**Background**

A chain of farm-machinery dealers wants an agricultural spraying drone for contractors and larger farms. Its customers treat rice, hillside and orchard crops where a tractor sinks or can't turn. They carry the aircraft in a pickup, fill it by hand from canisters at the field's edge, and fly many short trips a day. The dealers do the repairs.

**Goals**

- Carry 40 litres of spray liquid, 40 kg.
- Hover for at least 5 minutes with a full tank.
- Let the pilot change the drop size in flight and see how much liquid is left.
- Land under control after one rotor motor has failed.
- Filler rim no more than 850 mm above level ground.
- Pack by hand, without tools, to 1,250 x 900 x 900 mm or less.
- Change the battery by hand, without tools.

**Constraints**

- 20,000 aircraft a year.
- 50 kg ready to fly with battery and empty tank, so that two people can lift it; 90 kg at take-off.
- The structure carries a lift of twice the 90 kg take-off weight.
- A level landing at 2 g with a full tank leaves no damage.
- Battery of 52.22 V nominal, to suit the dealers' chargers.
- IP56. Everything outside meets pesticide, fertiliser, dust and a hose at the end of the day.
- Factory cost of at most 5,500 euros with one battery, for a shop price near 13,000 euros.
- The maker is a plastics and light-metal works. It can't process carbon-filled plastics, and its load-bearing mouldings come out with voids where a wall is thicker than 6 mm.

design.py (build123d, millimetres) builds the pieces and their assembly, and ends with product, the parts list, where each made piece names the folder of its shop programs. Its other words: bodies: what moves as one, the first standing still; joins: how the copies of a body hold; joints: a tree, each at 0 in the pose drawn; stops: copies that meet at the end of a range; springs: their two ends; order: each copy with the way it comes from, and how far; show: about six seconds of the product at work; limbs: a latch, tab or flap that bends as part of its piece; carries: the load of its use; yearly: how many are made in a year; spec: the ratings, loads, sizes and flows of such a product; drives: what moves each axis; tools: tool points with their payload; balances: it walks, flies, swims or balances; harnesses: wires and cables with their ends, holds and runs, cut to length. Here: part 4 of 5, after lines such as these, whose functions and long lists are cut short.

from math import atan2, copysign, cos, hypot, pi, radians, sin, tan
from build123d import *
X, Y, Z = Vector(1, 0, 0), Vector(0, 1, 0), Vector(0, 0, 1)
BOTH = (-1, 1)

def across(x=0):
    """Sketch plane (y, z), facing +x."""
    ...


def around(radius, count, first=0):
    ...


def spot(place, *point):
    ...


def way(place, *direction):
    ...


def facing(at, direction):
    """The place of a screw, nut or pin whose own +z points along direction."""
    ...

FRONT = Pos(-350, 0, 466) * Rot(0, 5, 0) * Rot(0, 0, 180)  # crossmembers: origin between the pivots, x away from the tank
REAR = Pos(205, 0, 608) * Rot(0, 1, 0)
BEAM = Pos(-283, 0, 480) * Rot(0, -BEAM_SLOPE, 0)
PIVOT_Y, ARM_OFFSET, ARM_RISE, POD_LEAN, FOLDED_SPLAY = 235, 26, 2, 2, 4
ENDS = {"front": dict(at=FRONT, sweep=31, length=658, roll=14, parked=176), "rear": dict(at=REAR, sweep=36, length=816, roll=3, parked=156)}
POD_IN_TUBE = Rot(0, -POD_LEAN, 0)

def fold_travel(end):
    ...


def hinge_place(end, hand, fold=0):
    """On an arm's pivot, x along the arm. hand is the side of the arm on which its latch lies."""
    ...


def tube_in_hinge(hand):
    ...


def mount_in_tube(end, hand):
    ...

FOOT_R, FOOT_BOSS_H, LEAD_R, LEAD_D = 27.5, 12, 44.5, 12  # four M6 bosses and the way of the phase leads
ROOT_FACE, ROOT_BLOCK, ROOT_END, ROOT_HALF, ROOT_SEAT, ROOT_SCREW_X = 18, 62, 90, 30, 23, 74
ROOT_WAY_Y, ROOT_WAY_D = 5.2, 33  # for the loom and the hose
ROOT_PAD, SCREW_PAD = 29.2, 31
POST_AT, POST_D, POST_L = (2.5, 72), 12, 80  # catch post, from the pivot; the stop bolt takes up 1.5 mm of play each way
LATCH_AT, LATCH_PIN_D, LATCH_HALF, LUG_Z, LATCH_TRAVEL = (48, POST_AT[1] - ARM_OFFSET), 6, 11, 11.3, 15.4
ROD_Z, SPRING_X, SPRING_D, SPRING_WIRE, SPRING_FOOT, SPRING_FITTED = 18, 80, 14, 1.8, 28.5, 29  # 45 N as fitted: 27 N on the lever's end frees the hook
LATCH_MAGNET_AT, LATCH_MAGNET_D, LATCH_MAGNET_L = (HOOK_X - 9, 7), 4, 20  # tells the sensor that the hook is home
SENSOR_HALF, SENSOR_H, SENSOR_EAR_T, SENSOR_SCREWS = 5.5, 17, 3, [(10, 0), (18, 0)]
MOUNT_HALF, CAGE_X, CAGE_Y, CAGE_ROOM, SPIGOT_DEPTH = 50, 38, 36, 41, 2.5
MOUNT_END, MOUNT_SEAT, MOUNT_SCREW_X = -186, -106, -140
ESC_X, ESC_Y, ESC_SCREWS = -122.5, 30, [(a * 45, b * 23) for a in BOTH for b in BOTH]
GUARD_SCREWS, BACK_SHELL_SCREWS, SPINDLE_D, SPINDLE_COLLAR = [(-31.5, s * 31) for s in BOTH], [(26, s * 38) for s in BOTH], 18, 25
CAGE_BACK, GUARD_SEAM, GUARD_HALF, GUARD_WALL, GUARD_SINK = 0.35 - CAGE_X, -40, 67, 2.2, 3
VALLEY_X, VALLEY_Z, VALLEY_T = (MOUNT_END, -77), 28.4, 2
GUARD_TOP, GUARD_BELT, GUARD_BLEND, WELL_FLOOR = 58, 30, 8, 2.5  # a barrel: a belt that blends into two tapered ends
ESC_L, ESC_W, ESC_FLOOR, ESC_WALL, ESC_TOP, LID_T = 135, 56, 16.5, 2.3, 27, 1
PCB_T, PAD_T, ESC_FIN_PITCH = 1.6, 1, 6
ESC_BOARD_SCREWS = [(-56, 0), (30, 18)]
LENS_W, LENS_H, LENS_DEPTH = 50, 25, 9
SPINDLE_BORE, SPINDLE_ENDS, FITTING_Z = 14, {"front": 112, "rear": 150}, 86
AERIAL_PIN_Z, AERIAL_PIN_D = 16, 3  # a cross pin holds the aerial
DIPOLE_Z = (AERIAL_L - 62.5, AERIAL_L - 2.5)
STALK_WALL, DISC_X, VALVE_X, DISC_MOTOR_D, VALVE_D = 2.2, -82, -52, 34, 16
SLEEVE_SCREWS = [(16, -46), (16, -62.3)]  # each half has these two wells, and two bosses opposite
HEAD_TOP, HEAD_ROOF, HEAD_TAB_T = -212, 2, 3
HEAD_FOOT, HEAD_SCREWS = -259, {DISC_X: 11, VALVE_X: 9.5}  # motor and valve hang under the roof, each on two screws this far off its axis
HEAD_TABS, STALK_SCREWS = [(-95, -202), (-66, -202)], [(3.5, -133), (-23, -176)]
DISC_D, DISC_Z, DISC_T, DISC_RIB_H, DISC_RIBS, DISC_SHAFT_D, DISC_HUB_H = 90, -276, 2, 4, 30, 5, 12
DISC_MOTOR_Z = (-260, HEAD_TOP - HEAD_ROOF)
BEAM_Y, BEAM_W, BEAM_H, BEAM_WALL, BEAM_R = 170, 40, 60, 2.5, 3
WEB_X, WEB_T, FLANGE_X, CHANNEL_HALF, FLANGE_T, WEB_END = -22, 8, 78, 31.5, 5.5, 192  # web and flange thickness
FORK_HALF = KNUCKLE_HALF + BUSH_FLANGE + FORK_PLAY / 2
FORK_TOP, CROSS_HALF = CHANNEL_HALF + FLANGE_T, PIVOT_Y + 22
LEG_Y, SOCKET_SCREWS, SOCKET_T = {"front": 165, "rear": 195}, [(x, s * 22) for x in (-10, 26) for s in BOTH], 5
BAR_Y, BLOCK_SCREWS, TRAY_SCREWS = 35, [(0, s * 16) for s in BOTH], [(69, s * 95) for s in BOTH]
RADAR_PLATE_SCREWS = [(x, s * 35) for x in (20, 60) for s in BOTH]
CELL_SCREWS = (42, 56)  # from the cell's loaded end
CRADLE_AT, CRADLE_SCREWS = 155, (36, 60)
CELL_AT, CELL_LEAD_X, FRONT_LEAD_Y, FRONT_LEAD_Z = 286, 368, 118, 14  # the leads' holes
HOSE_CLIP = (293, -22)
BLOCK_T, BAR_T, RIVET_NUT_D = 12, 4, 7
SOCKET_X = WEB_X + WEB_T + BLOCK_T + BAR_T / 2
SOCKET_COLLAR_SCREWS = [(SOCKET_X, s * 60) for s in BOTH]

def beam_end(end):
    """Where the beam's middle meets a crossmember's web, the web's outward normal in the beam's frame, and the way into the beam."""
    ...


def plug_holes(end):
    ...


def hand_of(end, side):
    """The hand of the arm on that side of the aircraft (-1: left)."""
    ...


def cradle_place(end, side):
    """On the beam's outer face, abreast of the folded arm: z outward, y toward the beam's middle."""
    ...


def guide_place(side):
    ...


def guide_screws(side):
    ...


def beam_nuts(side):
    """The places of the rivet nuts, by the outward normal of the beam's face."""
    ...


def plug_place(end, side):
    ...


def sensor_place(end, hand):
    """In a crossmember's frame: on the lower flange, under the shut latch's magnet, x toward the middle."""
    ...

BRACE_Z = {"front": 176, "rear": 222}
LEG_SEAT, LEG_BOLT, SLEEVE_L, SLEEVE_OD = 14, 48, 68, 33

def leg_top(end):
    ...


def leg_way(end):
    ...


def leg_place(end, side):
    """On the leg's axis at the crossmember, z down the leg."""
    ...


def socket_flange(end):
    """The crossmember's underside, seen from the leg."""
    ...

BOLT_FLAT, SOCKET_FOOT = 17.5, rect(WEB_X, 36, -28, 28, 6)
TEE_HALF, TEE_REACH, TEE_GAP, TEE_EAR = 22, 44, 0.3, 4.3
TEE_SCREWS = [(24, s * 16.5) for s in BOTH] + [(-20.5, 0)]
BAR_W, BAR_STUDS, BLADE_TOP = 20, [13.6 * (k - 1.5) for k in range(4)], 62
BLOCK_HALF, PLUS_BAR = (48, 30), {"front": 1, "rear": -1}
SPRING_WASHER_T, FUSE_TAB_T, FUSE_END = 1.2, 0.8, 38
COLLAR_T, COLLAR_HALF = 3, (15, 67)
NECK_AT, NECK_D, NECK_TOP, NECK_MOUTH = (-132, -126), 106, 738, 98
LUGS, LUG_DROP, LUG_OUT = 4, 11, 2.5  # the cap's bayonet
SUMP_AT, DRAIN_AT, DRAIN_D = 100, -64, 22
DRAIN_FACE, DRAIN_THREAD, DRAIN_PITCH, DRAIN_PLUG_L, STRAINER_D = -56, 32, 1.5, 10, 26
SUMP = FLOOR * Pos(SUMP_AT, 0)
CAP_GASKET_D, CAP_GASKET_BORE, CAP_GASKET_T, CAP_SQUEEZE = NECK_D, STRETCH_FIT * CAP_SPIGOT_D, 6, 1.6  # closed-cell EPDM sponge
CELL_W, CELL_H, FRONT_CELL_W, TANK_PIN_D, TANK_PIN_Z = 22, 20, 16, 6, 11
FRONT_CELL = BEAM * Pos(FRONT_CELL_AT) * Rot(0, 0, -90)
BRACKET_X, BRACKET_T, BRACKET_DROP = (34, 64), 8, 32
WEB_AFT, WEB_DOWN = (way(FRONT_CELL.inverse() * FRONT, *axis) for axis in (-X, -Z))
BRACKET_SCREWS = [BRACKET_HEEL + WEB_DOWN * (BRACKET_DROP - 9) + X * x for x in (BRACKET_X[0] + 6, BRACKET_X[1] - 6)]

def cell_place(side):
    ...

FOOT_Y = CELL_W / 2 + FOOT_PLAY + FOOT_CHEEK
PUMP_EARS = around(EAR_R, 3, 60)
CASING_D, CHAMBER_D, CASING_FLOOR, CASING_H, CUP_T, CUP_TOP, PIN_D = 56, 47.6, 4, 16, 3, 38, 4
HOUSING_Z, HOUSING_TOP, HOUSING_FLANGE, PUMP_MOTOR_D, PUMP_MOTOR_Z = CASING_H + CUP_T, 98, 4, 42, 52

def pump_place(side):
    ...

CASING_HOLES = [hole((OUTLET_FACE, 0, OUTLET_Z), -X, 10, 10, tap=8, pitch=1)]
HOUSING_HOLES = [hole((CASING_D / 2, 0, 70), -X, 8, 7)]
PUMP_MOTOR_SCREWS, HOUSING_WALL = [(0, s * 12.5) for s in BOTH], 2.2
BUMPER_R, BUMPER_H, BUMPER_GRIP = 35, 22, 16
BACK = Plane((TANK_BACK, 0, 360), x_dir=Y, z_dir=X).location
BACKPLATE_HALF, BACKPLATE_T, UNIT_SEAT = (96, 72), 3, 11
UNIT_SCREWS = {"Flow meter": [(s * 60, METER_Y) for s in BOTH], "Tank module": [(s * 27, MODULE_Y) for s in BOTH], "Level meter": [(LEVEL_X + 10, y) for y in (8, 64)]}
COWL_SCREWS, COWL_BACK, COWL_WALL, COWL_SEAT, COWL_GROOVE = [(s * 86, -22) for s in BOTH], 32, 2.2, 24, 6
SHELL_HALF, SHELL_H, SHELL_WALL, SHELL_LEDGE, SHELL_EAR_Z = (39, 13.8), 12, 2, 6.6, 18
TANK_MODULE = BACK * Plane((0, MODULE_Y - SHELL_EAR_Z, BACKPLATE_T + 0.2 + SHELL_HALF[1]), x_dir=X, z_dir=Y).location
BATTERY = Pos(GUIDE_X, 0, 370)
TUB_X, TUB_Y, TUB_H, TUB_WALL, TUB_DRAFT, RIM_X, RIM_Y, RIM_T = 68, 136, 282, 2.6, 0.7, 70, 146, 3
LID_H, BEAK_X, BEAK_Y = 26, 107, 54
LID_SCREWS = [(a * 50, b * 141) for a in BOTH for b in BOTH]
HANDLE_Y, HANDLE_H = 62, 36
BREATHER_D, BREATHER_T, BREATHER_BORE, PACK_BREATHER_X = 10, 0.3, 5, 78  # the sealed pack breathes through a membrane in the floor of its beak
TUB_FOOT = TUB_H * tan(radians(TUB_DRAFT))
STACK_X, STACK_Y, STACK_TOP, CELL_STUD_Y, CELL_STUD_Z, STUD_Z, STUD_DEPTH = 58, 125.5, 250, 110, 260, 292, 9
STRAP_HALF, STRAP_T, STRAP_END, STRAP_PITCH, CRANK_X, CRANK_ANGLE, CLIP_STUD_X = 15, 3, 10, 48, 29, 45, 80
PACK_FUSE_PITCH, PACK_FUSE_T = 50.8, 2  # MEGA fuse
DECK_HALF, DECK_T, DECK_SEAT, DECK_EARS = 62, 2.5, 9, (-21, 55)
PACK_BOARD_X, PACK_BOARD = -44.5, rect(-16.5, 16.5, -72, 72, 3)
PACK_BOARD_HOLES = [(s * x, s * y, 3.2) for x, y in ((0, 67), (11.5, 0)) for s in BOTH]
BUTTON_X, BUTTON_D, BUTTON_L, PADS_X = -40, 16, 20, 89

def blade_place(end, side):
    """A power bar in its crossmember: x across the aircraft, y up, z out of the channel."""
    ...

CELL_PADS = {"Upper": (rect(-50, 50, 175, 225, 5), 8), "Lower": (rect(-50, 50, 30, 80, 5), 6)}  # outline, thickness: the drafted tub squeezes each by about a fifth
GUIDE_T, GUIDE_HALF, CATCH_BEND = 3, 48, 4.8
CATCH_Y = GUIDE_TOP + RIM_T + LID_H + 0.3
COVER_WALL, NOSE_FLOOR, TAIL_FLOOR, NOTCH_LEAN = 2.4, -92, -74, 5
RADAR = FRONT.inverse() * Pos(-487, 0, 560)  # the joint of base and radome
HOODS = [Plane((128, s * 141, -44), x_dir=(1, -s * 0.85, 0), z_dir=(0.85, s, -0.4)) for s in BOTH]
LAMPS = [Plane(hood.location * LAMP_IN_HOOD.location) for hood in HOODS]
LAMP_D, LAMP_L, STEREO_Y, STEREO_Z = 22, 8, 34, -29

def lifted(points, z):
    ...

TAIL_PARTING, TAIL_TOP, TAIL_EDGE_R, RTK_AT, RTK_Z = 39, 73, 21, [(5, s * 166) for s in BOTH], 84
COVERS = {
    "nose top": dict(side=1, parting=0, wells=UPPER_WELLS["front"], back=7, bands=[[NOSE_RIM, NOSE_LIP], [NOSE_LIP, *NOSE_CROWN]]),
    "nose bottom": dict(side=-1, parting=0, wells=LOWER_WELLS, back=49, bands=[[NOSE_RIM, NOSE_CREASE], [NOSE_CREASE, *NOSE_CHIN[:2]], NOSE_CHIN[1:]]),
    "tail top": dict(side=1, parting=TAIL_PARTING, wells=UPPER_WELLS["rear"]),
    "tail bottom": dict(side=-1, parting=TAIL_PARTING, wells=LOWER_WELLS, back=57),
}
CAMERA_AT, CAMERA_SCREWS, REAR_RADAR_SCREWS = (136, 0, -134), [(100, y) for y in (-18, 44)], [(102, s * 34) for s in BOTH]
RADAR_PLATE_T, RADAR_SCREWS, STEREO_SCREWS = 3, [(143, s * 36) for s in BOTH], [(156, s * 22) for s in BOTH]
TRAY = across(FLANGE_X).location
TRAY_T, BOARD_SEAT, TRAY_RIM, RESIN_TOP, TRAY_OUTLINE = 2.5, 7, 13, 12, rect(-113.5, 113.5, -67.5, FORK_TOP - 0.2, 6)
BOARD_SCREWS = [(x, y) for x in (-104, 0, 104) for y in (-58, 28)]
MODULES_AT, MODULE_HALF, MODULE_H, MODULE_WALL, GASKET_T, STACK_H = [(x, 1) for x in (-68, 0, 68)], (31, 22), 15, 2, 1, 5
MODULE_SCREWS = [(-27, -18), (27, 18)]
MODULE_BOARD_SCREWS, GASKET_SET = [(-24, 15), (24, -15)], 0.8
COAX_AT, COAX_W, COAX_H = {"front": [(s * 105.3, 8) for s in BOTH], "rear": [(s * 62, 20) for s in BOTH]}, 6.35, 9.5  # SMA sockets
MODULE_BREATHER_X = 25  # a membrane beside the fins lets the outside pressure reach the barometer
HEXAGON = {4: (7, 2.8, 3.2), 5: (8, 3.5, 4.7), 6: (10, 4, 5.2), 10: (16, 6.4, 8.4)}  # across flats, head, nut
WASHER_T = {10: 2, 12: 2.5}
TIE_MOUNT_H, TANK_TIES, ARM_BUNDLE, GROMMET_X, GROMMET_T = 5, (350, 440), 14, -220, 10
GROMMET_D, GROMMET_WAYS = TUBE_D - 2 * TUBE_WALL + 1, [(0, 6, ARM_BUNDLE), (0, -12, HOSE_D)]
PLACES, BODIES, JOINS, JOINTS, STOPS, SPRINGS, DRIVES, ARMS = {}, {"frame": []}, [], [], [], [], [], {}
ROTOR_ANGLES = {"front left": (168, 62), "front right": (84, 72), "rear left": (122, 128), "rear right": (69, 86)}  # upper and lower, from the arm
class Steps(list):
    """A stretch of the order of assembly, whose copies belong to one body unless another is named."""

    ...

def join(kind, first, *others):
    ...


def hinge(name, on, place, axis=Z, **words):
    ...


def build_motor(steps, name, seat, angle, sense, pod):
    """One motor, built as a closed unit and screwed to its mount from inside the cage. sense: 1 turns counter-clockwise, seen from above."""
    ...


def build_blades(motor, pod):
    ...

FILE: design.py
def build_esc(steps, name, place):
    esc, out = Steps(steps.body), way(place, 0, 0, 1)
    case = esc.fit("Controller case", place, out)
    join("glue", case, esc.fit("Thermal pad", place * Pos(0, 0, ESC_FLOOR - PAD_T), -out, 20))
    board = esc.fit("Controller board", place * Pos(0, 0, ESC_FLOOR - PAD_T) * Rot(180, 0, 0), -out, 20)
    esc.screws("Button screw M3x6", place, lifted(ESC_BOARD_SCREWS, ESC_FLOOR - PAD_T - PCB_T), -Z)
    lens = place * Pos(-ESC_L / 2, 0) * Rot(0, 1.2 - 90, 0) * Pos(LENS_H / 2 - LID_T, 0)  # it laps the lid's edge, so that the window is closed all round
    join("glue", case, esc.fit("Arm lamp lens", lens, way(lens, 0, 0, 1), 10))
    join("glue", case, esc.fit("Controller lid", place * Pos(0, 0, -LID_T), -out, 10))
    join("glue", esc.pour("Controller potting", place), case, board)
    steps.group(name + " controller", esc, out, 30)
    steps.screws("Cap screw M4x28", place, lifted(ESC_SCREWS, ESC_FLOOR + ESC_WALL))
    return board, place

def build_arm(end, side):
    name, hand = f"{end} {'left' if side < 0 else 'right'}", hand_of(end, side)
    body, latch, pivot = name + " arm", name + " latch", hinge_place(end, hand)
    tube = pivot * tube_in_hinge(hand)
    mount = tube * mount_in_tube(end, hand)
    pod, along, up, outer = mount * POD_IN_TUBE, way(tube, 1, 0, 0), way(pivot, 0, 0, 1), way(tube, 0, hand, 0)
    arm, crossmember_copy = Steps(body), f"{end.capitalize()} crossmember-1"
    carbon = arm.fit(f"{name.capitalize()} arm tube", tube, along)
    grommet = arm.fit("Arm grommet", mount * across(GROMMET_X).location, along, 125)
    join("press", carbon, grommet)
    fitting = arm.fit("Arm root A" if hand > 0 else "Arm root B", tube, -along, 90)
    cage = arm.fit("Motor mount", mount, along, 90)
    join("glue", carbon, fitting, cage)
    arm.fit("Mount shroud", mount, way(mount, *Z), 10)
    for s in BOTH:
        arm.screws("Button screw M4x6", tube, [(ROOT_SCREW_X, 0, s * ROOT_PAD)], Z * s)
        arm.screws("Button screw M4x10" if s > 0 else "Button screw M4x8", mount, [(MOUNT_SCREW_X, 0, s * SCREW_PAD + VALLEY_T * (s > 0))], Z * s)
        bush = arm.fit("Pivot bush", facing(spot(pivot, 0, 0, s * FORK_HALF), up * -s), up * s, 20)
        join("press", bush, fitting)
    fold = hinge(body, "frame", pivot, Z * -hand, range=[0, fold_travel(end)], holds_by=[bush, crossmember_copy])  # folded, by the friction that the pivot bolt sets; spread, by the latch
    rod_face = (POST_AT[0] + POST_D / 2 + (ROD_Z + 5) * sin(radians(ARM_RISE))) / cos(radians(ARM_RISE))
    arm.screws("Thin nut M6", tube, [(ROOT_FACE, hand * LATCH_AT[1], ROD_Z)], -X)
    rod = arm.screws("Hex bolt M6x20", tube, [(rod_face + HEXAGON[6][1], hand * LATCH_AT[1], ROD_Z)], -X)[0]
    ends = [spot(tube, SPRING_X, hand * y, 0) for y in (SPRING_FOOT, SPRING_FOOT + SPRING_FITTED)]
    SPRINGS.append({"copy": arm.fit("Latch spring", facing(ends[0], outer), outer, 10), "from": [body, list(ends[0])], "to": [latch, list(ends[1])]})
    eye = tube * Pos(LATCH_AT[0], hand * LATCH_AT[1])
    lever = arm.fit("Latch lever", eye * Rot(90 - 90 * hand, 0, 0), outer, 30, latch)
    join("glue", lever, arm.fit("Latch magnet", eye * Pos(LATCH_MAGNET_AT[0], hand * LATCH_MAGNET_AT[1]), way(tube, 0, 0, 1), 25, latch))
    join("press", arm.fit("Latch pin", eye, -way(tube, 0, 0, 1), 40), fitting)
    hinge(latch, body, eye, Z * -hand, range=[0, LATCH_TRAVEL])
    seats = {"upper": pod * Pos(0, 0, MOUNT_HALF), "lower": pod * Rot(180, 0, 0) * Pos(0, 0, MOUNT_HALF)}
    stem = arm.fit(f"{end.capitalize()} spindle", seats["lower"], way(pod, 0, 0, -1), 20)
    arm.fit("Spindle nut", pod * Pos(0, 0, -CAGE_ROOM), [way(pod, *Z) * 8, way(pod, *Y) * 80])
    motors, controllers = [], []
    for (deck, seat), angle, s in zip(seats.items(), ROTOR_ANGLES[name], (1, -1)):
        motors.append(build_motor(arm, f"{name} {deck} rotor", seat, angle, s * hand, pod))
        controllers.append(build_esc(arm, f"{name} {deck}", mount * Plane((ESC_X, s * (ESC_Y + LID_T), 0), x_dir=X, z_dir=Y * s).location))
    steps = Steps()
    steps.group(body, arm, way(pivot, 1, 0, 0), 120)
    catch = pivot * Pos(POST_AT[0], hand * POST_AT[1], FORK_TOP)
    steps.fit("Washer M12", catch, up, 10)
    post = steps.fit("Catch post", catch * Pos(0, 0, WASHER_T[12]), up, 100)
    steps.fit("Washer M12", catch * Pos(0, 0, WASHER_T[12] - POST_L), -up, 25)
    steps.screws("Lock nut M10", catch, [(0, 0, WASHER_T[12] - POST_L)], -Z)
    steps.fit("Washer M10", pivot * Pos(0, 0, FORK_TOP), up, 10)
    steps.fit("Pivot bolt", pivot * Pos(0, 0, FORK_TOP + WASHER_T[10]), up, 95)
    steps.fit("Washer M10", pivot * Pos(0, 0, -FORK_TOP - WASHER_T[10]), -up, 20)
    steps.screws("Lock nut M10", pivot, [(0, 0, -FORK_TOP - WASHER_T[10])], -Z)
    STOPS.extend([{"joint": body, "at": 0, "between": [rod, post]}, {"joint": body, "at": fold_travel(end), "between": [carbon, CRADLES[end, side]]},
                  {"joint": latch, "at": 0, "between": [lever, post]}, {"joint": latch, "at": LATCH_TRAVEL, "between": [lever, carbon]}])
    ARMS[end, side] = dict(name=name, body=body, latch=latch, hand=hand, pivot=pivot, tube=tube, mount=mount, pod=pod, motors=motors, controllers=controllers, grommet=grommet, fold=fold, spindle=stem)
    return steps


def build_aerial(arm):
    steps, place = Steps(arm["body"]), arm["motors"][1]["seat"] * Pos(0, 0, FITTING_Z)
    aerial, down = Steps(arm["body"]), way(place, 0, 0, 1)
    sleeve = aerial.fit("Aerial sleeve", place, down)
    arm["aerial"], arm["fitting"] = aerial.fit("Dipole", place, -down, 120), place
    steps.group(arm["name"] + " aerial", aerial, down, 35)
    join("glue", sleeve, arm["aerial"])
    join("press", arm["spindle"], steps.fit("Aerial pin", place * facing(Z * AERIAL_PIN_Z, Y), way(place, *Y), 30))
    return steps


def build_atomizer(arm):
    steps, name, place = Steps(arm["body"]), arm["name"] + " spray disc", arm["pod"] * Pos(0, 0, -MOUNT_HALF - FITTING_Z)
    side, down, head = way(place, 0, 1, 0), way(place, 0, 0, -1), place * Pos(DISC_X, 0)
    bell = Steps(arm["body"])
    bell.fit("Atomizer head", place, down)
    motor, shaft = bell.put([bell.copy("Disc motor", head), bell.copy("Disc motor shaft", head * Pos(0, 0, DISC_Z), name)], down, 55)
    valve = bell.fit("Drip valve", place * Pos(VALVE_X, 0), down, 55)
    bell.screws("Button screw M3x8", place, [(x, s * y, HEAD_TOP) for x, y in HEAD_SCREWS.items() for s in BOTH])
    bell.fit("Stalk half B", place, -side, 30)
    bell.fit("Stalk half A", place, side, 30)
    bell.screws("Tapping screw 2.9x9.5", place, [(x, WELL_FLOOR, z) for x, z in STALK_SCREWS], Y)
    bell.screws("Tapping screw 2.9x13", place, [(x, WELL_FLOOR + HEAD_TAB_T / 2, z) for x, z in HEAD_TABS], Y)
    join("press", arm["spindle"], steps.fit("Stalk sleeve", place, down, 70))
    steps.fit("Stalk clamp half", place * Rot(0, 0, 180), -side, 30)
    steps.group(arm["name"] + " atomizer", bell, side, 60)
    steps.fit("Stalk clamp half", place, side, 30)
    for half in (place, place * Rot(0, 0, 180)):
        steps.screws("Tapping screw 2.9x9.5", half, [(x, WELL_FLOOR, z) for x, z in SLEEVE_SCREWS], Y)
    spinner = Steps(name)
    lower = spinner.fit("Spray disc", head * Pos(0, 0, DISC_Z), down)
    join("weld", lower, spinner.fit("Spray disc ring", head * Pos(0, 0, DISC_Z + DISC_T + DISC_RIB_H), -down, 20))
    steps.group(name, spinner, down, 20)
    steps.screws("Button screw M3x8", head, [(0, 0, DISC_Z)], -Z, name)
    hinge(name, arm["body"], head * Pos(0, 0, DISC_MOTOR_Z[0]), -Z)
    DRIVES.append({"joint": name, "by": [motor, shaft], "rated": 0.06, "peak": 0.15, "speed": 72000})
    arm.update(fitting=place, disc_motor=motor, valve=valve)
    return steps


CRADLES, CELLS, CLIPS, PUMPS, STUDS, TIES, WEB_GROMMETS, LATCH_SENSORS, FUSES, COAX_SOCKETS = ({} for _ in range(10))


def bond_tie_mount(steps, key, on, place, at, along, out):
    seat = place * Plane(at, x_dir=along, z_dir=out).location
    TIES["last"] = steps.fit("Tie mount", seat, way(seat, 0, 0, 1), 10)
    TIES[key] = TIES["last"], seat
    join("glue", on, TIES["last"])


def build_frame():
    steps = Steps()
    beams = steps.put([steps.copy(name, BEAM * Pos(0, side * BEAM_Y)) for name, side in (("Left beam", -1), ("Right beam", 1))], Z)
    for beam, side in zip(beams, BOTH):
        place = BEAM * Pos(0, side * BEAM_Y)
        for out, points in beam_nuts(side):
            join("crimp", beam, *steps.put([steps.copy("Rivet nut", place * facing(p, out)) for p in points], way(place, *out), 15))
        join("press", beam, steps.fit("Lead grommet", place * Pos(CELL_LEAD_X, 0, BEAM_H / 2), way(place, *Z), 10))
    for end, layout in ENDS.items():
        place, (face, flanks) = layout["at"], plug_holes(end)
        out = way(place, 1, 0, 0)
        plugs = steps.put([steps.copy(f"{end.capitalize()} beam plug", plug_place(end, side)) for side in BOTH], way(BEAM, -beam_end(end)[2], 0, 0), 70)
        member = steps.fit(f"{end.capitalize()} crossmember", place, out, 20)
        if end == "front":
            WEB_GROMMETS["lead"] = steps.fit("Lead grommet", place * facing((WEB_X, FRONT_LEAD_Y, FRONT_LEAD_Z), -X), -out, 10)
            join("press", member, WEB_GROMMETS["lead"], steps.fit("Lead grommet", place * facing((WEB_X + WEB_T, FRONT_LEAD_Y, FRONT_LEAD_Z), X), out, 110))
        for side, beam, plug in zip(BOTH, beams, plugs):
            join("glue", beam, plug)
            steps.screws("Button screw M6x20", plug_place(end, side), [(h["at"].X, side * BEAM_W / 2, h["at"].Z) for h in flanks], Y * side)
            steps.screws("Button screw M6x20", plug_place(end, side), [h["at"] - h["along"] * WEB_T for h in face], -face[0]["along"])
            seat = facing(plug_place(end, side).position, out)
            WEB_GROMMETS[end, side] = steps.fit("Web grommet", seat, out, 110), seat
            join("press", member, WEB_GROMMETS[end, side][0])
        for hand in BOTH:
            seat = place * sensor_place(end, hand)
            LATCH_SENSORS[end, hand] = steps.fit("Latch sensor", seat, out), seat
            steps.screws("Cap screw M3x8", seat, lifted(SENSOR_SCREWS, SENSOR_EAR_T), path=[way(place, *Z) * 10, out * 40])
        seat, insulator = place * across(WEB_X + WEB_T).location, Steps()
        terminals = insulator.fit("Terminal block", seat, out)
        join("press", terminals, *insulator.screws("Terminal insert", seat, [(s * BAR_Y, y, BLOCK_T) for s in BOTH for y in BAR_STUDS]))
        steps.group(end + " terminal block", insulator, out, 110)
        steps.screws("Button screw M4x8", seat, lifted(BLOCK_SCREWS, 3))
        steps.put([steps.copy("Front power bar" if end == "front" else "Battery blade", blade_place(end, s)) for s in BOTH], out if end == "front" else way(place, 0, 0, 1), 100)
        for s in BOTH:
            fused = s == PLUS_BAR[end]
            if fused:
                seat = blade_place(end, s) * Pos(0, BAR_STUDS[0], BAR_T) * Rot(0, 0, 90 - 90 * s)
                FUSES[end] = steps.fit("Feed fuse", seat, out, 100), seat
            STUDS[end, s] = steps.screws("Terminal screw", blade_place(end, s), [(0, y, BAR_T + FUSE_TAB_T * (fused and y == BAR_STUDS[0])) for y in BAR_STUDS])
    collar = REAR * Pos(SOCKET_X, 0, FORK_TOP)
    join("press", steps.fit("Battery socket", collar, way(REAR, *Z)), steps.fit("Battery data contacts", collar, way(REAR, *Z), 15))
    steps.screws("Button screw M4x8", REAR, lifted(SOCKET_COLLAR_SCREWS, FORK_TOP + COLLAR_T))
    for side in BOTH:
        for end in ENDS:
            place = cradle_place(end, side)[0]
            CRADLES[end, side] = steps.fit("Arm cradle", place, Y * side, 20)
            steps.screws("Cap screw M5x14", place, [(0, y, 4) for y in CRADLE_SCREWS])
        steps.fit("Battery guide" if side < 0 else "Battery rail", guide_place(side), Y * -side, 20)
        steps.screws("Button screw M5x12", guide_place(side), lifted(guide_screws(side), GUIDE_T))
        clip = BEAM * Plane((HOSE_CLIP[0], side * (BEAM_Y + BEAM_W / 2), HOSE_CLIP[1]), x_dir=X * -side, z_dir=Y * side).location
        CLIPS[side] = steps.fit("Hose clip", clip, Y * side, 20), clip
        steps.screws("Button screw M5x12", clip, [(0, 0, 2.4)])
    steps.fit("Load cell bracket", FRONT_CELL, way(FRONT, -1, 0, 0), 20)
    steps.screws("Cap screw M5x16", FRONT_CELL, [p + WEB_AFT * BRACKET_T for p in BRACKET_SCREWS], WEB_AFT)
    for side, place in ((-1, cell_place(-1)), (1, cell_place(1)), (0, FRONT_CELL)):
        CELLS[side] = steps.fit("Load cell" if side else "Front load cell", place, way(place, 0, 0, 1), 20), place
        steps.screws("Cap screw M5x30", place, [(x, 0, CELL_H) for x in CELL_SCREWS])
    for x in TANK_TIES:
        bond_tie_mount(steps, x, "Right beam-1", BEAM, (x, BEAM_Y - 6, -BEAM_H / 2), X, -Z)
    for end, layout in ENDS.items():
        for key, at, out in [(g, (18, g * 118, CHANNEL_HALF), -Z) for g in BOTH] + [("feed", (50, PLUS_BAR[end] * 100, -CHANNEL_HALF), Z)]:
            bond_tie_mount(steps, (end, key), f"{end.capitalize()} crossmember-1", layout["at"], at, Y, out)
    return steps


def brace_place(end, side):
    along = leg_way(end)
    centre = leg_top(end) + along * ((BRACE_Z[end] - leg_top(end).Z) / along.Z)
    return Plane((centre.X, side * LEG_Y[end], centre.Z), x_dir=Y * -side, z_dir=Y.cross(along)).location


def build_gear():
    steps = Steps()
    for name, side in (("Left skid", -1), ("Right skid", 1)):
        leg = Steps()
        tube = leg.fit(name, Pos(), Z)
        for end in ENDS:
            place = leg_place(end, side)
            join("glue", tube, leg.fit(f"{end.capitalize()} leg socket", place, -leg_way(end), 65))
            leg.screws("Button screw M5x45", place, [(BOLT_FLAT, 0, LEG_BOLT)], X)
            leg.screws("Lock nut M5", place, [(-BOLT_FLAT, 0, LEG_BOLT)], -X)
        steps.group(name.lower(), leg, -Z, 30)
        for end in ENDS:
            steps.screws("Cap screw M5x10", leg_place(end, side) * socket_flange(end), lifted(SOCKET_SCREWS, -SOCKET_T), -Z)
    for end in ENDS:
        places = [brace_place(end, side) for side in BOTH]
        normal = way(places[0], 0, 0, 1)
        steps.put([steps.copy("Brace clamp B", p * Rot(180, 0, 0)) for p in places], -normal, 20)
        brace = steps.fit(f"{end.capitalize()} leg brace", facing(spot(places[0], LEG_Y[end], 0, 0), Y), normal, 20)
        halves = steps.put([steps.copy("Brace clamp A", p) for p in places], normal, 20)
        for p, half, leg in zip(places, halves, ("Left skid-1", "Right skid-1")):
            join("clamp", half, leg, brace)
            steps.screws("Tapping screw 3.5x13", p, lifted(TEE_SCREWS, TEE_EAR))
    return steps


def build_pump(steps, side):
    name, place, out = "left pump" if side < 0 else "right pump", pump_place(side), Y * side
    steps.fit("Seal ring 20x2", place * Pos(0, 0, 0.78), out, 10)
    casing = steps.fit("Pump casing", place, out, 10)
    join("press", casing, steps.fit("Thrust ring", place, out, 15))
    outlet = steps.screws("Outlet fitting", place, [CASING_HOLES[0]["at"]], X)[0]
    steps.fit("Seal ring 50x1.5", place * Pos(0, 0, CASING_H - 0.58), out, 10)
    wet = Steps()
    cup = wet.fit("Pump cup", place, out)
    join("overmould", cup, wet.fit("Ceramic pin", place, -out, 30))
    rotor = Steps(name)
    follower = rotor.fit("Impeller magnet", place, out)
    wheel = rotor.fit("Impeller", place, -out, 20)
    join("overmould", wheel, follower)
    join("press", wheel, rotor.fit("Impeller bush", place, out, 22))
    wet.group(name + " impeller", rotor, -out, 35)
    steps.group(name + " cup", wet, out, 20)
    dry = Steps()
    housing = dry.fit("Pump housing", place, out)
    motor, driver = dry.put([dry.copy("Pump motor", place), dry.copy("Pump drive magnet", place, name)], -out, 90)
    dry.screws("Button screw M3x8", place, lifted(PUMP_MOTOR_SCREWS, HOUSING_TOP))
    lead_z = HOUSING_HOLES[0]["at"].Z
    join("press", housing, dry.fit("Lead grommet", place * facing((CASING_D / 2 - (lead_z - HOUSING_Z) * tan(radians(1)), 0, lead_z), X), way(place, 1, 0, 0), 10))
    steps.group(name + " motor", dry, out, 30)
    steps.screws("Tapping screw 4.2x32", place, lifted(PUMP_EARS, HOUSING_Z + HOUSING_FLANGE))
    join("press", housing, steps.fit("Pump bumper", place * Pos(0, 0, HOUSING_TOP - BUMPER_GRIP), out, 25))
    join("magnet", driver, follower)  # they turn as one, coupled through the standing cup without touching
    hinge(name, "frame", place * Pos(0, 0, PUMP_MOTOR_Z), Z)
    DRIVES.append({"joint": name, "by": [motor, driver], "rated": 0.1, "peak": 0.2, "speed": 54000})
    PUMPS[side] = motor, outlet


def build_tank():
    tank, up = Steps(), way(SUMP, 0, 0, 1)
    vessel = tank.fit("Tank", Pos(), Z)
    feet = tank.put([tank.copy("Tank foot", cell_place(side)) for side in BOTH], way(BEAM, 0, 0, -1), 10)
    join("weld", vessel, tank.fit("Sump", SUMP, -up, 10), tank.fit("Tank backplate", BACK, X, 10), *feet)
    drain, bung = SUMP * Pos(DRAIN_AT, 0), Steps()
    plug = bung.fit("Drain plug", drain * Pos(0, 0, DRAIN_FACE), up)
    bung.fit("Seal ring 32x2", drain * Pos(0, 0, DRAIN_FACE - 0.78), up, 15)
    join("press", plug, bung.fit("Outlet strainer", drain, up, 15))
    tank.group("drain plug", bung, -up, 65)
    module = Steps()
    shell, board = module.fit("Tank module shell", TANK_MODULE, -Z), module.fit("Tank board", TANK_MODULE * Pos(0, 0, SHELL_LEDGE - PCB_T), -Z, 15)
    join("glue", module.pour("Tank potting", TANK_MODULE), shell, board)
    tank.group("tank module", module, X, 30)
    for unit in ("Flow meter", "Level meter"):
        tank.fit(unit, BACK, X, 30)
    tank.screws("Tapping screw 3.5x9.5", BACK, lifted(sum(UNIT_SCREWS.values(), []), UNIT_SEAT + 2))
    for side in BOTH:
        build_pump(tank, side)
    steps = Steps()
    steps.group("tank", tank, [way(BEAM, 0, 0, 1) * 3, Z * 25, Vector(40, 0, 15), Z * 520])
    for side in BOTH:
        place = cell_place(side) * Plane((0, side * (FOOT_Y - 0.06), TANK_PIN_Z), x_dir=Z * -side, z_dir=Y * side).location
        join("snap", steps.fit("Tank pin", place, Y * side, 50), steps.fit("Pin clip", place, way(place, *-Y), 12))
    return steps


def build_tray(end):
    place, boards = ENDS[end]["at"] * TRAY, Steps()
    out, top = way(place, 0, 0, 1), BOARD_SEAT + PCB_T
    seats = {name: place * Pos(x, y, top) for name, (x, y) in zip(("Radio", "Avionics", "Spray") if end == "front" else (), MODULES_AT)}
    tray = boards.fit("Board tray", place, out)
    board = boards.fit("Distribution board" if end == "front" else "Tail board", place * Pos(0, 0, BOARD_SEAT), out)
    join("solder", board, *[boards.fit("Stacking socket", seat, out, 10) for seat in seats.values()])
    COAX_SOCKETS[end] = [boards.fit("Aerial socket", place * Pos(x, y, top), out, 10) for x, y in COAX_AT[end]]
    join("solder", board, *COAX_SOCKETS[end])
    boards.screws("Tapping screw 2.9x9.5", place, lifted(BOARD_SCREWS, top))
    join("glue", boards.pour("Nose potting" if end == "front" else "Tail potting", place), tray, board)
    for name, seat in seats.items():
        module = Steps()
        join("solder", module.fit(name + " board", seat * Pos(0, 0, STACK_H), out), module.fit("Stacking plug", seat, -out, 10))
        case = module.fit("Module case", seat * Pos(0, 0, GASKET_SET), out, 20)
        join("glue", case, module.fit("Breather membrane", seat * Pos(MODULE_BREATHER_X, 0, GASKET_SET + MODULE_H), out, 10))
        module.screws("Button screw M3x6", seat, lifted(MODULE_BOARD_SCREWS, STACK_H), -Z)
        boards.fit("Module gasket", seat, out, 20)
        boards.group(name.lower() + " module", module, out, 25)
        boards.screws("Tapping screw 2.9x25", seat, lifted(MODULE_SCREWS, GASKET_SET + MODULE_H))
    steps = Steps()
    steps.group(end + " boards", boards, out, 30)
    for s in BOTH:
        steps.screws("Tapping screw 2.9x13", ENDS[end]["at"], lifted(TRAY_SCREWS, s * FORK_TOP), Z * s)
    return steps


def build_sensors():
    mast, up = Steps(), way(FRONT, 0, 0, 1)
    mast.fit("Radar plate", FRONT * Pos(0, 0, FORK_TOP), up)
    mast.fit("Stereo camera", FRONT, -up, 10)
    mast.screws("Button screw M4x8", FRONT, lifted(STEREO_SCREWS, FORK_TOP + RADAR_PLATE_T))
    base = mast.fit("Radar base", FRONT * RADAR, Z, 10)
    mast.fit("Radar", FRONT * RADAR, Z, 50)
    mast.screws("Button screw M4x12", FRONT, lifted(RADAR_SCREWS, FORK_TOP), -Z)
    join("glue", base, mast.fit("Radome", FRONT * RADAR, Z, 90))
    steps = Steps()
    steps.group("radar", mast, up, 50)
    steps.screws("Button screw M4x8", FRONT, lifted(RADAR_PLATE_SCREWS, FORK_TOP + RADAR_PLATE_T))
    return steps


def build_covers():
    steps = Steps()
    for name in ("nose bottom", "nose top", "tail bottom", "tail top"):
        shell, place, side = Steps(), FRONT if "nose" in name else REAR, COVERS[name]["side"]
        out = way(place, 0, 0, side)
        skin = shell.fit(name.capitalize(), place, out)
        if name == "nose bottom":
            for seat, lamp in zip(HOODS, LAMPS):
                hood = shell.fit("Lamp hood", place * seat.location, way(place * seat.location, *Z), 20)
                join("glue", hood, skin, shell.fit("Head lamp", place * lamp.location, way(place * lamp.location, 0, 0, 1), 20))
            parts = shell.put([shell.copy("Camera gimbal", place * Pos(CAMERA_AT)), shell.copy("Pilot camera", place * Pos(CAMERA_AT), "camera tilt")], out, 10)
            shell.screws("Button screw M4x8", place, lifted(CAMERA_SCREWS, COVER_WALL + NOSE_FLOOR))
            hinge("camera tilt", "frame", place * Pos(CAMERA_AT) * Pos(0, 30), Y, range=[-20, 90])
            DRIVES.append({"joint": "camera tilt", "by": parts, "rated": 0.1, "peak": 0.2, "speed": 90})
        if name == "tail bottom":
            shell.fit("Rear radar", place, out, 10)
            shell.screws("Button screw M4x8", place, lifted(REAR_RADAR_SCREWS, COVER_WALL + TAIL_FLOOR))
        if name == "tail top":
            shell.put([shell.copy("RTK antenna", place * Pos(p)) for p in lifted(RTK_AT, RTK_Z)], out, 15)
            shell.screws("Thin nut M10", place, lifted(RTK_AT, RTK_Z - COVER_WALL), -Z)
        over_lenses = [way(place, *X) * 14, out * 120]
        steps.group(name, shell, over_lenses if name == "nose bottom" else out, 190 if name == "nose top" else 120)
        steps.screws("Cap screw M4x8", place, lifted(COVERS[name]["wells"], side * (FORK_TOP + WELL_FLOOR)), Z * side)
    steps.fit("Pump cowl", BACK, X, 130)
    steps.screws("Tapping screw 3.5x13", BACK, lifted(COWL_SCREWS, COWL_SEAT + COWL_WALL))
    for (end, _), arm in ARMS.items():
        for place in (arm["pod"], arm["pod"] * Rot(180, 0, 0)):
            steps.fit("Pod back shell", place, way(place, -0.02, 1, 0), 80, arm["body"])
            steps.screws("Cap screw M4x8", place, [(CAGE_BACK - WELL_FLOOR, y, z) for y, z in BACK_SHELL_SCREWS], -X, arm["body"], [way(place, -1, 0, 0) * 50, way(place, 0, 1, 0) * 90])
        steps.fit(end.capitalize() + " pod guard", arm["pod"], way(arm["pod"], 1, 0, 0), 110, arm["body"])
        for s in BOTH:
            steps.screws("Button screw M4x8", arm["pod"], [(x, s * (GUARD_HALF - GUARD_SINK), z) for x, z in GUARD_SCREWS], Y * s, arm["body"])
    neck = Pos(*NECK_AT, NECK_TOP)
    join("rests", steps.fit("Filler strainer", neck * Pos(0, 0, 0.08), Z, 80), "Tank-1")
    lid = Steps("filler cap")
    seat = neck * Pos(0, 0, CAP_GASKET_T - CAP_SQUEEZE)
    cap = lid.fit("Filler cap", seat, Z)
    join("snap", lid.fit("Vent valve", seat, -Z, 40), cap)
    join("press", cap, lid.fit("Cap gasket", neck * Pos(0, 0, -CAP_SQUEEZE), -Z, 30))
    steps.group("filler cap", lid, Z, 30)
    steps[-1]["turn"] = {"at": list(neck.position), "axis": list(Z), "angle": 180 / LUGS}
    hinge("filler cap", "frame", neck * Pos(0, 0, -LUG_DROP - 1.5), range=[0, 51.5], holds_by=["Cap gasket-1", "Tank-1"])  # at the open stop it lifts off
    return steps


def build_battery():
    pack, lid, top = Steps("battery"), Steps("battery"), BATTERY * Pos(0, 0, TUB_H)
    tub = pack.fit("Battery tub", BATTERY, Z)
    join("glue", tub, pack.fit("Breather membrane", top * Pos(PACK_BREATHER_X, 0), Z, 10))
    corners = [BATTERY * Pos(a * (TUB_X - TUB_FOOT), b * (TUB_Y - TUB_FOOT)) * Rot(0, 0, turn) for a, b, turn in ((-1, -1, 0), (1, -1, 90), (1, 1, 180), (-1, 1, 270))]
    join("glue", tub, *pack.put([pack.copy("Battery boot", place) for place in corners], -Z, 30))
    padded = Steps("battery")
    cells = padded.fit("Cell stack", BATTERY, Z)
    for out, reach in ((X, STACK_X), (Y, STACK_Y), (-X, STACK_X), (-Y, STACK_Y)):
        join("glue", cells, *[padded.fit(row + " cell pad", BATTERY * Plane(out * reach, x_dir=Z.cross(out), z_dir=out).location, out, 10) for row in CELL_PADS])
    pack.group("cells", padded, Z, 290)
    deck, floor = Steps("battery"), BATTERY * Pos(0, 0, STACK_TOP)
    plus, minus = (BATTERY * Pos(0, s * PLUS_BAR["rear"] * BAR_Y) for s in (1, -1))
    join("glue", cells, tub, deck.fit("Pack deck", floor, Z))
    deck.put([deck.copy("Contactor", plus), deck.copy("Shunt", minus), deck.copy("Battery board", floor * Pos(PACK_BOARD_X, 0, DECK_SEAT))], Z, 15)
    deck.screws("Tapping screw 3.5x9.5", floor, [(x, s * BAR_Y, DECK_SEAT + 2) for x in DECK_EARS for s in BOTH], path=[Z * 45])
    deck.screws("Tapping screw 2.9x9.5", floor, [(PACK_BOARD_X + x, y, DECK_SEAT + PCB_T) for x, y, _ in PACK_BOARD_HOLES])
    pack.group("pack deck", deck, Z, 40)
    join("glue", tub, *pack.put([pack.copy("Blade clip", plus), pack.copy("Blade clip", minus), pack.copy("Data pads", BATTERY)], Z, 10))
    pack.put([pack.copy("Cell strap", BATTERY * Pos(0, s * CELL_STUD_Y, CELL_STUD_Z) * Rot(0, 0, -90 * s)) for s in BOTH]
             + [pack.copy("Pack fuse", plus * Pos(CLIP_STUD_X, 0, STUD_Z)), pack.copy("Pack strap", minus * Pos(CLIP_STUD_X, 0, STUD_Z) * Rot(0, 0, 90))], Z, 60)
    pack.screws("Button screw M6x10", BATTERY, [(0, s * y, z + STRAP_T) for y, z in ((CELL_STUD_Y, CELL_STUD_Z), (BAR_Y, STUD_Z)) for s in BOTH])
    for pole, place, pitch, thickness in (("plus", plus, PACK_FUSE_PITCH, PACK_FUSE_T), ("minus", minus, STRAP_PITCH, STRAP_T)):
        STUDS["pack", pole] = pack.screws("Button screw M6x10", place, [(CLIP_STUD_X - x, 0, STUD_Z + thickness) for x in (0, pitch)])
    join("glue", lid.fit("Battery lid", top, Z), lid.fit("Battery handle", top * Pos(0, 0, LID_H), Z, 10), lid.fit("Power button", top * Pos(BUTTON_X, 0, LID_H), Z, 25),
         tub)  # a bead of sealant round the rim, the button and the handle's posts
    lid.screws("Tapping screw 4.2x16", top, [(0, s * HANDLE_Y, LID_H - TUB_WALL) for s in BOTH], -Z)
    pack.group("battery lid", lid, Z, 45)
    pack.screws("Tapping screw 2.9x9.5", top, lifted(LID_SCREWS, -RIM_T), -Z)
    steps = Steps()
    steps.group("battery", pack, Z, 340)
    steps[-1]["aside"] = {"battery catch": [0, -5, 0]}
    JOINTS.append({"name": "battery", "type": "slide", "on": "frame", "moves": "battery", "at": list(top.position), "axis": [0, 0, 1], "range": [0, 340], "comes_out": True,
                   "after": {"battery catch": CATCH_BEND}, "holds_by": "hand"})  # a hand lifts it; its weight and the catch hold it down
    STOPS.append({"joint": "battery", "at": 0, "between": [tub, "Battery guide-1"]})
    return steps


ORDER = build_frame() + build_gear()
for _end in ENDS:
    for _side in BOTH:
        ORDER += build_arm(_end, _side)
for (_end, _), _arm in ARMS.items():
    ORDER += build_blades(_arm["motors"][0], _arm["pod"]) + build_blades(_arm["motors"][1], _arm["pod"]) + (build_aerial if _end == "front" else build_atomizer)(_arm)
ORDER += build_tank() + build_tray("front") + build_tray("rear") + build_sensors() + build_covers() + build_battery()

LIMBS = [{"name": "battery catch", "of": "Battery guide-1", "box": [[-13, 36, -1], [13, CATCH_Y + 15, 12]], "at": list(spot(guide_place(-1), 0, 36, GUIDE_T / 2)),
          "axis": list(way(guide_place(-1), -1, 0, 0)), "range": [0, CATCH_BEND]}]


# Rails: 52 V, 260 A in a laden hover, 350 A at the drives' rating and 610 A at their peak, from the battery's contactor and fuse over the two blades and the trunks to the front bars.
#   The battery board watches each cell, works the contactor, and reports charge, current and temperature over CAN; the flight controller holds the sum under 350 A, but for bursts of 10 s.
#   Before the contactor closes, the board charges the controllers' capacitors through a resistor and a lead to the contactor's output stud, whose voltage it reads.
#   Each board's feed has a 10 A fuse on the bar. The bars' joints are brushed with sealing lacquer, and the controllers' solder joints covered with silicone; neither is drawn
#   Distribution board, each on its own fuse: 5 V for flight controller and spray module; 5 V for the data link; 12 V for the cameras; 24 V for the radar and, over a further fuse, the lamps.
#   Tail board: 52 V for each pump and disc motor (3 A fuses); 12 V for the rear radar and the tank module with its meters; 3.3 V for receivers and load cells.
# Each rotor motor has its own controller board (32 A in a hover, 77 A peak), commanded by the avionics module over a CAN bus (MOTH, MOTL) that no accessory shares.
# Pump and disc motors have their drivers built in and follow a PWM line. The motors are stopped by radio or by the battery's switch.

HARNESSES, HOVER_AMPS = [], 32
CAN, ROTOR_BUS = [("CANH", "yellow"), ("CANL", "green")], [("MOTH", "orange"), ("MOTL", "blue"), ("GND", "black")]
SENSOR = [("+12V", "red"), ("GND", "black"), *CAN]
ETHERNET = [("TX+", "white"), ("TX-", "orange"), ("RX+", "grey"), ("RX-", "blue")]


class Harness:
    def __init__(self, name, after):
        self.table = {"name": name, "after": after, "ends": {}, "holds": {}, "runs": [], "wires": [], "cables": []}
        HARNESSES.append(self.table)

    def socket(self, name, board, ref, **words):
        self.table["ends"][name] = {"board": board, "ref": ref, "keyed": "by the lead's length", **words}

    def end(self, name, on, by, place, at, out, **words):
        self.table["ends"][name] = {"on": on, "by": by, "at": list(spot(place, *at)), "out": list(way(place, *out)), **words}

    def coax(self, name, end, k):
        self.end(name, COAX_SOCKETS[end][k], "SMA", ENDS[end]["at"] * TRAY, (*COAX_AT[end][k], BOARD_SEAT + PCB_T + COAX_H), Z, keyed="by the lead's length")

    def lug(self, name, end, bar, stud, toward):
        place = blade_place(end, bar)
        self.end(name, STUDS[end, bar][stud], "ring M6", place, (0, BAR_STUDS[stud], BAR_T), X * toward, row=list(way(place, *Z)))

    def hold(self, name, place, at, along, kind="holds", **words):
        self.table[kind][name] = {"at": list(spot(place, *at)), "along": list(way(place, *along)), **words}

    def tie(self, name, mount, bundle):
        self.hold(name, TIES[mount][1], (0, 0, TIE_MOUNT_H + bundle / 2), X, tie=TIES[mount][0])

    def run(self, start, length, points, finish, **words):
        self.table["runs"].append({"via": [start, length, *points, finish], **words})

    def wire(self, *row):
        self.table["wires"].append(list(row))

    def wires(self, start, finish, cores, size="AWG26", amps=0.1, first=1):
        for k, (net, colour) in enumerate(cores):
            self.wire(net, f"{start}.{first + k}", f"{finish}.{k + 1}", f"{size} silicone {colour}", amps if colour in ("red", "black") else 0.1)

    def cable(self, kind, d, start, finish):
        self.table["cables"].append({"kind": kind, "d": d, "from": start, "to": finish})


def through(place, *points):
    return [list(spot(place, *point)) for point in points]


def round_the_tray(end, g, start, finish):
    """From the channel past the end of the boards' tray, between two heights."""
    return through(ENDS[end]["at"], (72, g * 122, start), (96, g * 124, (start + finish) / 2), (122, g * 114, finish))


def down_the_stalk(arm, y):
    return through(arm["fitting"], (0, y, 80), (0, y, -26), (0, y, -100), (-14, y, -136))

def wire_arm(end, side):
    arm, place = ARMS[end, side], ENDS[end]["at"]
    hand, mount, g = arm["hand"], arm["mount"], -arm["hand"]
    loom, board = Harness(arm["name"].capitalize() + " arm", "@" + arm["body"]), MAIN_BOARDS[end]
    loom.tie("tie", (end, g), ARM_BUNDLE)
    stud = 3 if g > 0 else 2
    for pole, net, colour, bar, x in (("plus", "VBAT", "red", PLUS_BAR[end], -175), ("minus", "GND", "black", -PLUS_BAR[end], -135)):
        loom.lug(pole, end, bar, stud, g)
        loom.run(pole, 78 if bar == g else 158 if (end, stud) == ("front", 2) else 153, through(place, (19, g * 35, BAR_STUDS[stud])) if bar != g else [], "tie")
        loom.hold(pole + " splice", mount, (x, 0, GROMMET_WAYS[0][1]), X, "ends", by="splice", body=arm["body"])
        loom.wire(net, pole + ".1", pole + " splice.1", "AWG6 silicone " + colour, 2 * HOVER_AMPS)
        for deck in ("upper", "lower"):
            loom.wire(net, pole + " splice.1", f"{deck} supply.{1 + (pole == 'plus')}", "AWG10 silicone " + colour, HOVER_AMPS)
    loom.hold("grommet", mount, (GROMMET_X + GROMMET_T / 2, 0, GROMMET_WAYS[0][1]), X, by=arm["grommet"])
    slack = [(130 + k * (ENDS[end]["length"] + GROMMET_X - 210) / 3, 13 * (-1) ** k, 6) for k in range(4)]
    loom.run("tie", ENDS[end]["length"] - 48, through(place, (14, g * 165, 14), (19, g * 205, 8)) + through(arm["tube"], (ROOT_FACE, hand * ROOT_WAY_Y, 6), *slack), "grommet", cover="braid")
    loom.hold("fork", mount, (-90, 0, GROMMET_WAYS[0][1]), X)
    for start, length, finish in (("grommet", 41, "plus splice"), ("plus splice", 40, "minus splice"), ("minus splice", 47, "fork")):
        loom.run(start, length, [], finish)
    loom.socket("bus", board, "J2" if g < 0 else "J3")
    loom.run("tie", 190 if end == "front" else 175, through(place, (32, g * 96, 16), (52, g * 108, 14)) + round_the_tray(end, g, 12, -30 if end == "front" else 12), "bus", cover="twisted")
    for deck, s, motor, (controller, _) in zip(("upper", "lower"), (1, -1), arm["motors"], arm["controllers"]):
        leaving = list(way(mount, 0.8, -0.6 * s, 0))
        loom.socket(deck + " supply", controller, "J1", out=leaving)
        loom.socket(deck + " bus", controller, "J3", out=leaving)
        loom.run("fork", 148, through(mount, (-36, s * 8, -s * 5), (-15, s * 24, -s * 10), (-34, s * 40, -s * 13)), deck + " supply")
        loom.run("fork", 135, through(mount, (-36, s * 12, 8), (-22, s * 24, 2), (-34, s * 32, -s * 8)), deck + " bus", cover="twisted")
        loom.wires("bus", deck + " bus", ROTOR_BUS)
        phases = Harness(motor["name"].capitalize(), f"@{arm['name']} {deck} controller")
        phases.socket("controller", controller, "J2", out=leaving)
        phases.end("stator", motor["stator"], "lead", motor["seat"], (0, LEAD_R, 0), -Z, pins={str(k + 1): list(spot(motor["seat"], x, LEAD_R + y, 0)) for k, (x, y) in enumerate(around(2.7, 3, 90))})
        phases.run("controller", 92, through(arm["pod"], (-35, s * 44, s * 11), (-9, s * 45, s * 20), (0, s * 44.5, s * 40)), "stator")
        for k, phase in enumerate("UVW"):
            phases.wire(phase, f"controller.{k + 1}", f"stator.{k + 1}", "AWG12 silicone black", 36)
    if end == "front":
        loom.coax("radio", end, g > 0)
        loom.end("aerial", arm["aerial"], "lead", arm["fitting"], (0, 0, DIPOLE_Z[0]), -Z)
        loom.run("tie", 200, through(place, (34, g * 92, 22), (54, g * 110, 20), (72, g * 132, 14), (120, g * 130, 8)), "radio")
        loom.run("fork", 275, through(arm["pod"], (-30, 0, -8), (-6, 0, -20), (0, 0, -42), (-4, 0, -120), (-4, 0, -156)), "aerial")
        loom.cable("coax", 1.4, "radio", "aerial")
    else:
        loom.end("disc", arm["disc_motor"], "lead", arm["fitting"], (DISC_X, 0, DISC_MOTOR_Z[1]), Z)
        loom.run("fork", 475, through(arm["pod"], (-30, 2, 4), (-2, 5, -15)) + down_the_stalk(arm, 5) + through(arm["fitting"], (-52, 8, -174), (-77, 3, -194)), "disc")
        loom.wires("bus", "disc", [(f"VDISC{1 + (side > 0)}", "red"), ("GND", "black"), (f"DISC{1 + (side > 0)}", "white")], "AWG24", 1.6, 4)


def wire_trunk(side):
    """A heavy cable through each beam, with that side's load cell; the right one also takes the bus."""
    loom = Harness("Left trunk" if side < 0 else "Right trunk", TIES["last"])
    for end, layout in ENDS.items():
        place, g = layout["at"], -hand_of(end, side)
        grommet, seat = WEB_GROMMETS[end, side]
        loom.lug(end, end, g, 1, g)
        loom.hold(end + " web", seat, (0, 0, WEB_T), Z, by=grommet)
        loom.run(end, 155, through(place, (12, g * 100, -10), (18, g * 140, -8)), end + " web")
        if side > 0:
            loom.socket(end + " bus", MAIN_BOARDS[end], "J6", fitted_in_place=True)
            loom.run(end + " web", 205, through(place, (20, g * 168, -16)) + round_the_tray(end, g, -14, -44 if end == "front" else -10), end + " bus", cover="twisted")
    beam = BEAM * Pos(0, side * BEAM_Y)
    loom.run("front web", 542, through(beam, (50, 0, -14), (400, 0, 9)), "rear web", cover="braid")
    loom.wire("VBAT" if side < 0 else "GND", "rear.1", "front.1", "35 mm2 silicone " + ("red" if side < 0 else "black"), 4 * HOVER_AMPS + 2)
    if side > 0:
        loom.socket("rear rotor bus", MAIN_BOARDS["rear"], "J12", fitted_in_place=True)
        loom.run("rear web", 225, through(REAR, (20, 164, -12)) + round_the_tray("rear", 1, -6, 0) + through(REAR, (130, 94, -2)), "rear rotor bus", cover="twisted")
        loom.wires("front bus", "rear bus", CAN)
        loom.wires("front bus", "rear rotor bus", ROTOR_BUS[:2], first=3)
    tag = 1 + (side > 0)
    loom.end("cell", CELLS[side][0], "lead", CELLS[side][1], (64, 0, 12), X)
    loom.socket("scale", MAIN_BOARDS["rear"], f"J{6 + tag}", fitted_in_place=True)
    loom.run("cell", 165, through(beam, (CELL_LEAD_X - 3, 0, 39), (CELL_LEAD_X, 0, 28), (CELL_LEAD_X + 12, 0, 12), (430, 0, 8)), "rear web", cover="sleeve")
    loom.run("rear web", 205, through(REAR, (20, side * 160, -22)) + round_the_tray("rear", side, -20, -26), "scale", cover="twisted")
    loom.wires("scale", "cell", [("+3V3", "red"), ("GND", "black"), (f"SIG{tag}+", "green"), (f"SIG{tag}-", "white")])


def wire_feed(end):
    loom, place, g = Harness(end.capitalize() + " feed", TIES["last"]), ENDS[end]["at"], PLUS_BAR[end]
    loom.tie("tie", (end, "feed"), 6)
    loom.socket("board", MAIN_BOARDS[end], "J1")
    loom.lug("minus", end, -g, 0, g)
    loom.end("plus", FUSES[end][0], "lead", FUSES[end][1], (FUSE_END, 0, -2), X)
    loom.run("minus", 140, through(place, (15, g * 35, -23)), "tie")
    loom.run("plus", 65, [], "tie")
    for pin in range(8):
        pole, net, colour = (("minus.1", "GND", "black"), (f"plus.{pin - 3}", "+52V", "red"))[pin // 4]
        loom.wire(net, pole, f"board.{pin + 1}", "AWG24 silicone " + colour, 0.25 if end == "front" else 1.8)
    loom.run("tie", 175, through(place, (62, g * 130, -25), (90, g * 126, -30), (130, g * 104, -50)), "board", cover="twisted")
    for hand in BOTH:
        loom, (sensor, seat), tag = Harness(f"{end.capitalize()} {'left' if hand_of(end, hand) < 0 else 'right'} latch", TIES["last"]), LATCH_SENSORS[end, hand], 1 + (hand < 0)
        loom.end("sensor", sensor, "lead", seat, (SENSOR_HALF, 0, SENSOR_H - 6), X)
        loom.socket("board", MAIN_BOARDS[end], f"J{12 + tag}")
        loom.run("sensor", 165 if end == "front" else 150, through(place, (74, -hand * 138, -18), (100, -hand * 130, -26), (126, -hand * 114, -38)), "board", cover="sleeve")
        loom.wires("board", "sensor", [(f"LOCK{tag}", "white"), ("GND", "black")])
    if end == "front":
        loom = Harness("Front load cell", TIES["last"])
        loom.end("cell", CELLS[0][0], "lead", FRONT_CELL, (64, 0, 12), X)
        loom.hold("web", place, (WEB_X, FRONT_LEAD_Y, FRONT_LEAD_Z), X, by=WEB_GROMMETS["lead"])
        loom.socket("scale", MAIN_BOARDS[end], "J7", fitted_in_place=True)
        loom.run("cell", 55, through(place, (-35, 108, FRONT_LEAD_Z)), "web", cover="sleeve")
        loom.run("web", 205, through(place, (0, 120, 6), (30, 124, -14), (62, 124, -20), (90, 121, -26), (122, 112, -44)), "scale", cover="twisted")
        loom.wires("scale", "cell", [("EXC", "red"), ("GND", "black"), ("SIG+", "green"), ("SIG-", "white")])
    else:
        loom = Harness("Battery data", TIES["last"])
        loom.end("contacts", "Battery data contacts-1", "lead", place, (SOCKET_X, 0, CHANNEL_HALF), -Z)
        loom.socket("board", MAIN_BOARDS[end], "J11", fitted_in_place=True)
        loom.run("contacts", 265, through(place, (20, 0, 26), (66, -60, 10)) + round_the_tray(end, -1, 0, -10), "board", cover="twisted")
        loom.wires("board", "contacts", CAN)


def wire_sensors():
    lamps = [(name, "@radar", f"Head lamp-{k + 1}", "lead", LAMPS[k].origin - LAMPS[k].z_dir * LAMP_L, -LAMPS[k].z_dir, f"J{11 + k}", 165, [(128, s * 124, -36), (142, s * 100, -16), (142, s * 64, -14), (128, s * 50, -30)],
              [("VLAMPS", "red"), ("LAMPS", "black")], "AWG26", 0.13) for k, (name, s) in enumerate((("Right lamp", -1), ("Left lamp", 1)))]
    for name, after, on, by, at, out, ref, length, points, *cores in (
            ("Radar", "@radar", "Radar-1", "lead", RADAR.position, way(RADAR, 0, 0, -1), "J8", 160, [(140, 0, 38), (140, 0, -10), (130, 2, -33)], [("+24V", "red"), *SENSOR[1:], ("+24V", "red"), ("GND", "black")], "AWG26", 0.33),
            ("Stereo camera", "@radar", "Stereo camera-1", "lead", (150, 22, 20), -X, "J9", 95, [(130, 26, 10), (130, 30, -22)], SENSOR, "AWG26", 0.25),
            ("Pilot camera", "@radar", "Camera gimbal-1", "lead", (122, 30, NOSE_FLOOR), Z, "J10", 128, [(126, 26, -68), (134, -16, -56), (136, 0, -44)], SENSOR + ETHERNET, "AWG26", 0.45),
            ("Rear radar", "@rear boards", "Rear radar-1", "lead", (118, 0, TAIL_FLOOR), Z, "J10", 125, [(132, 12, -52), (136, 24, -15), (126, 4, -30)], SENSOR, "AWG26", 0.35), *lamps):
        end = "rear" if name == "Rear radar" else "front"
        loom = Harness(name, after)
        loom.end("unit", on, by, ENDS[end]["at"], at, out)
        loom.socket("board", MAIN_BOARDS[end], ref)
        loom.run("unit", length, through(ENDS[end]["at"], *points), "board", cover="twisted")
        loom.wires("board", "unit", *cores)
    for k, (name, s) in enumerate((("Left antenna", -1), ("Right antenna", 1))):
        loom = Harness(name, "@rear boards")
        loom.end("antenna", f"RTK antenna-{k + 1}", "lead", REAR, (*RTK_AT[k], RTK_Z - 9), -Z)
        loom.coax("board", "rear", k)
        loom.run("antenna", 240, through(REAR, (14, s * 163, 50), (80, s * 146, 46), (126, s * 100, 32)), "board")
        loom.cable("coax", 1.4, "board", "antenna")
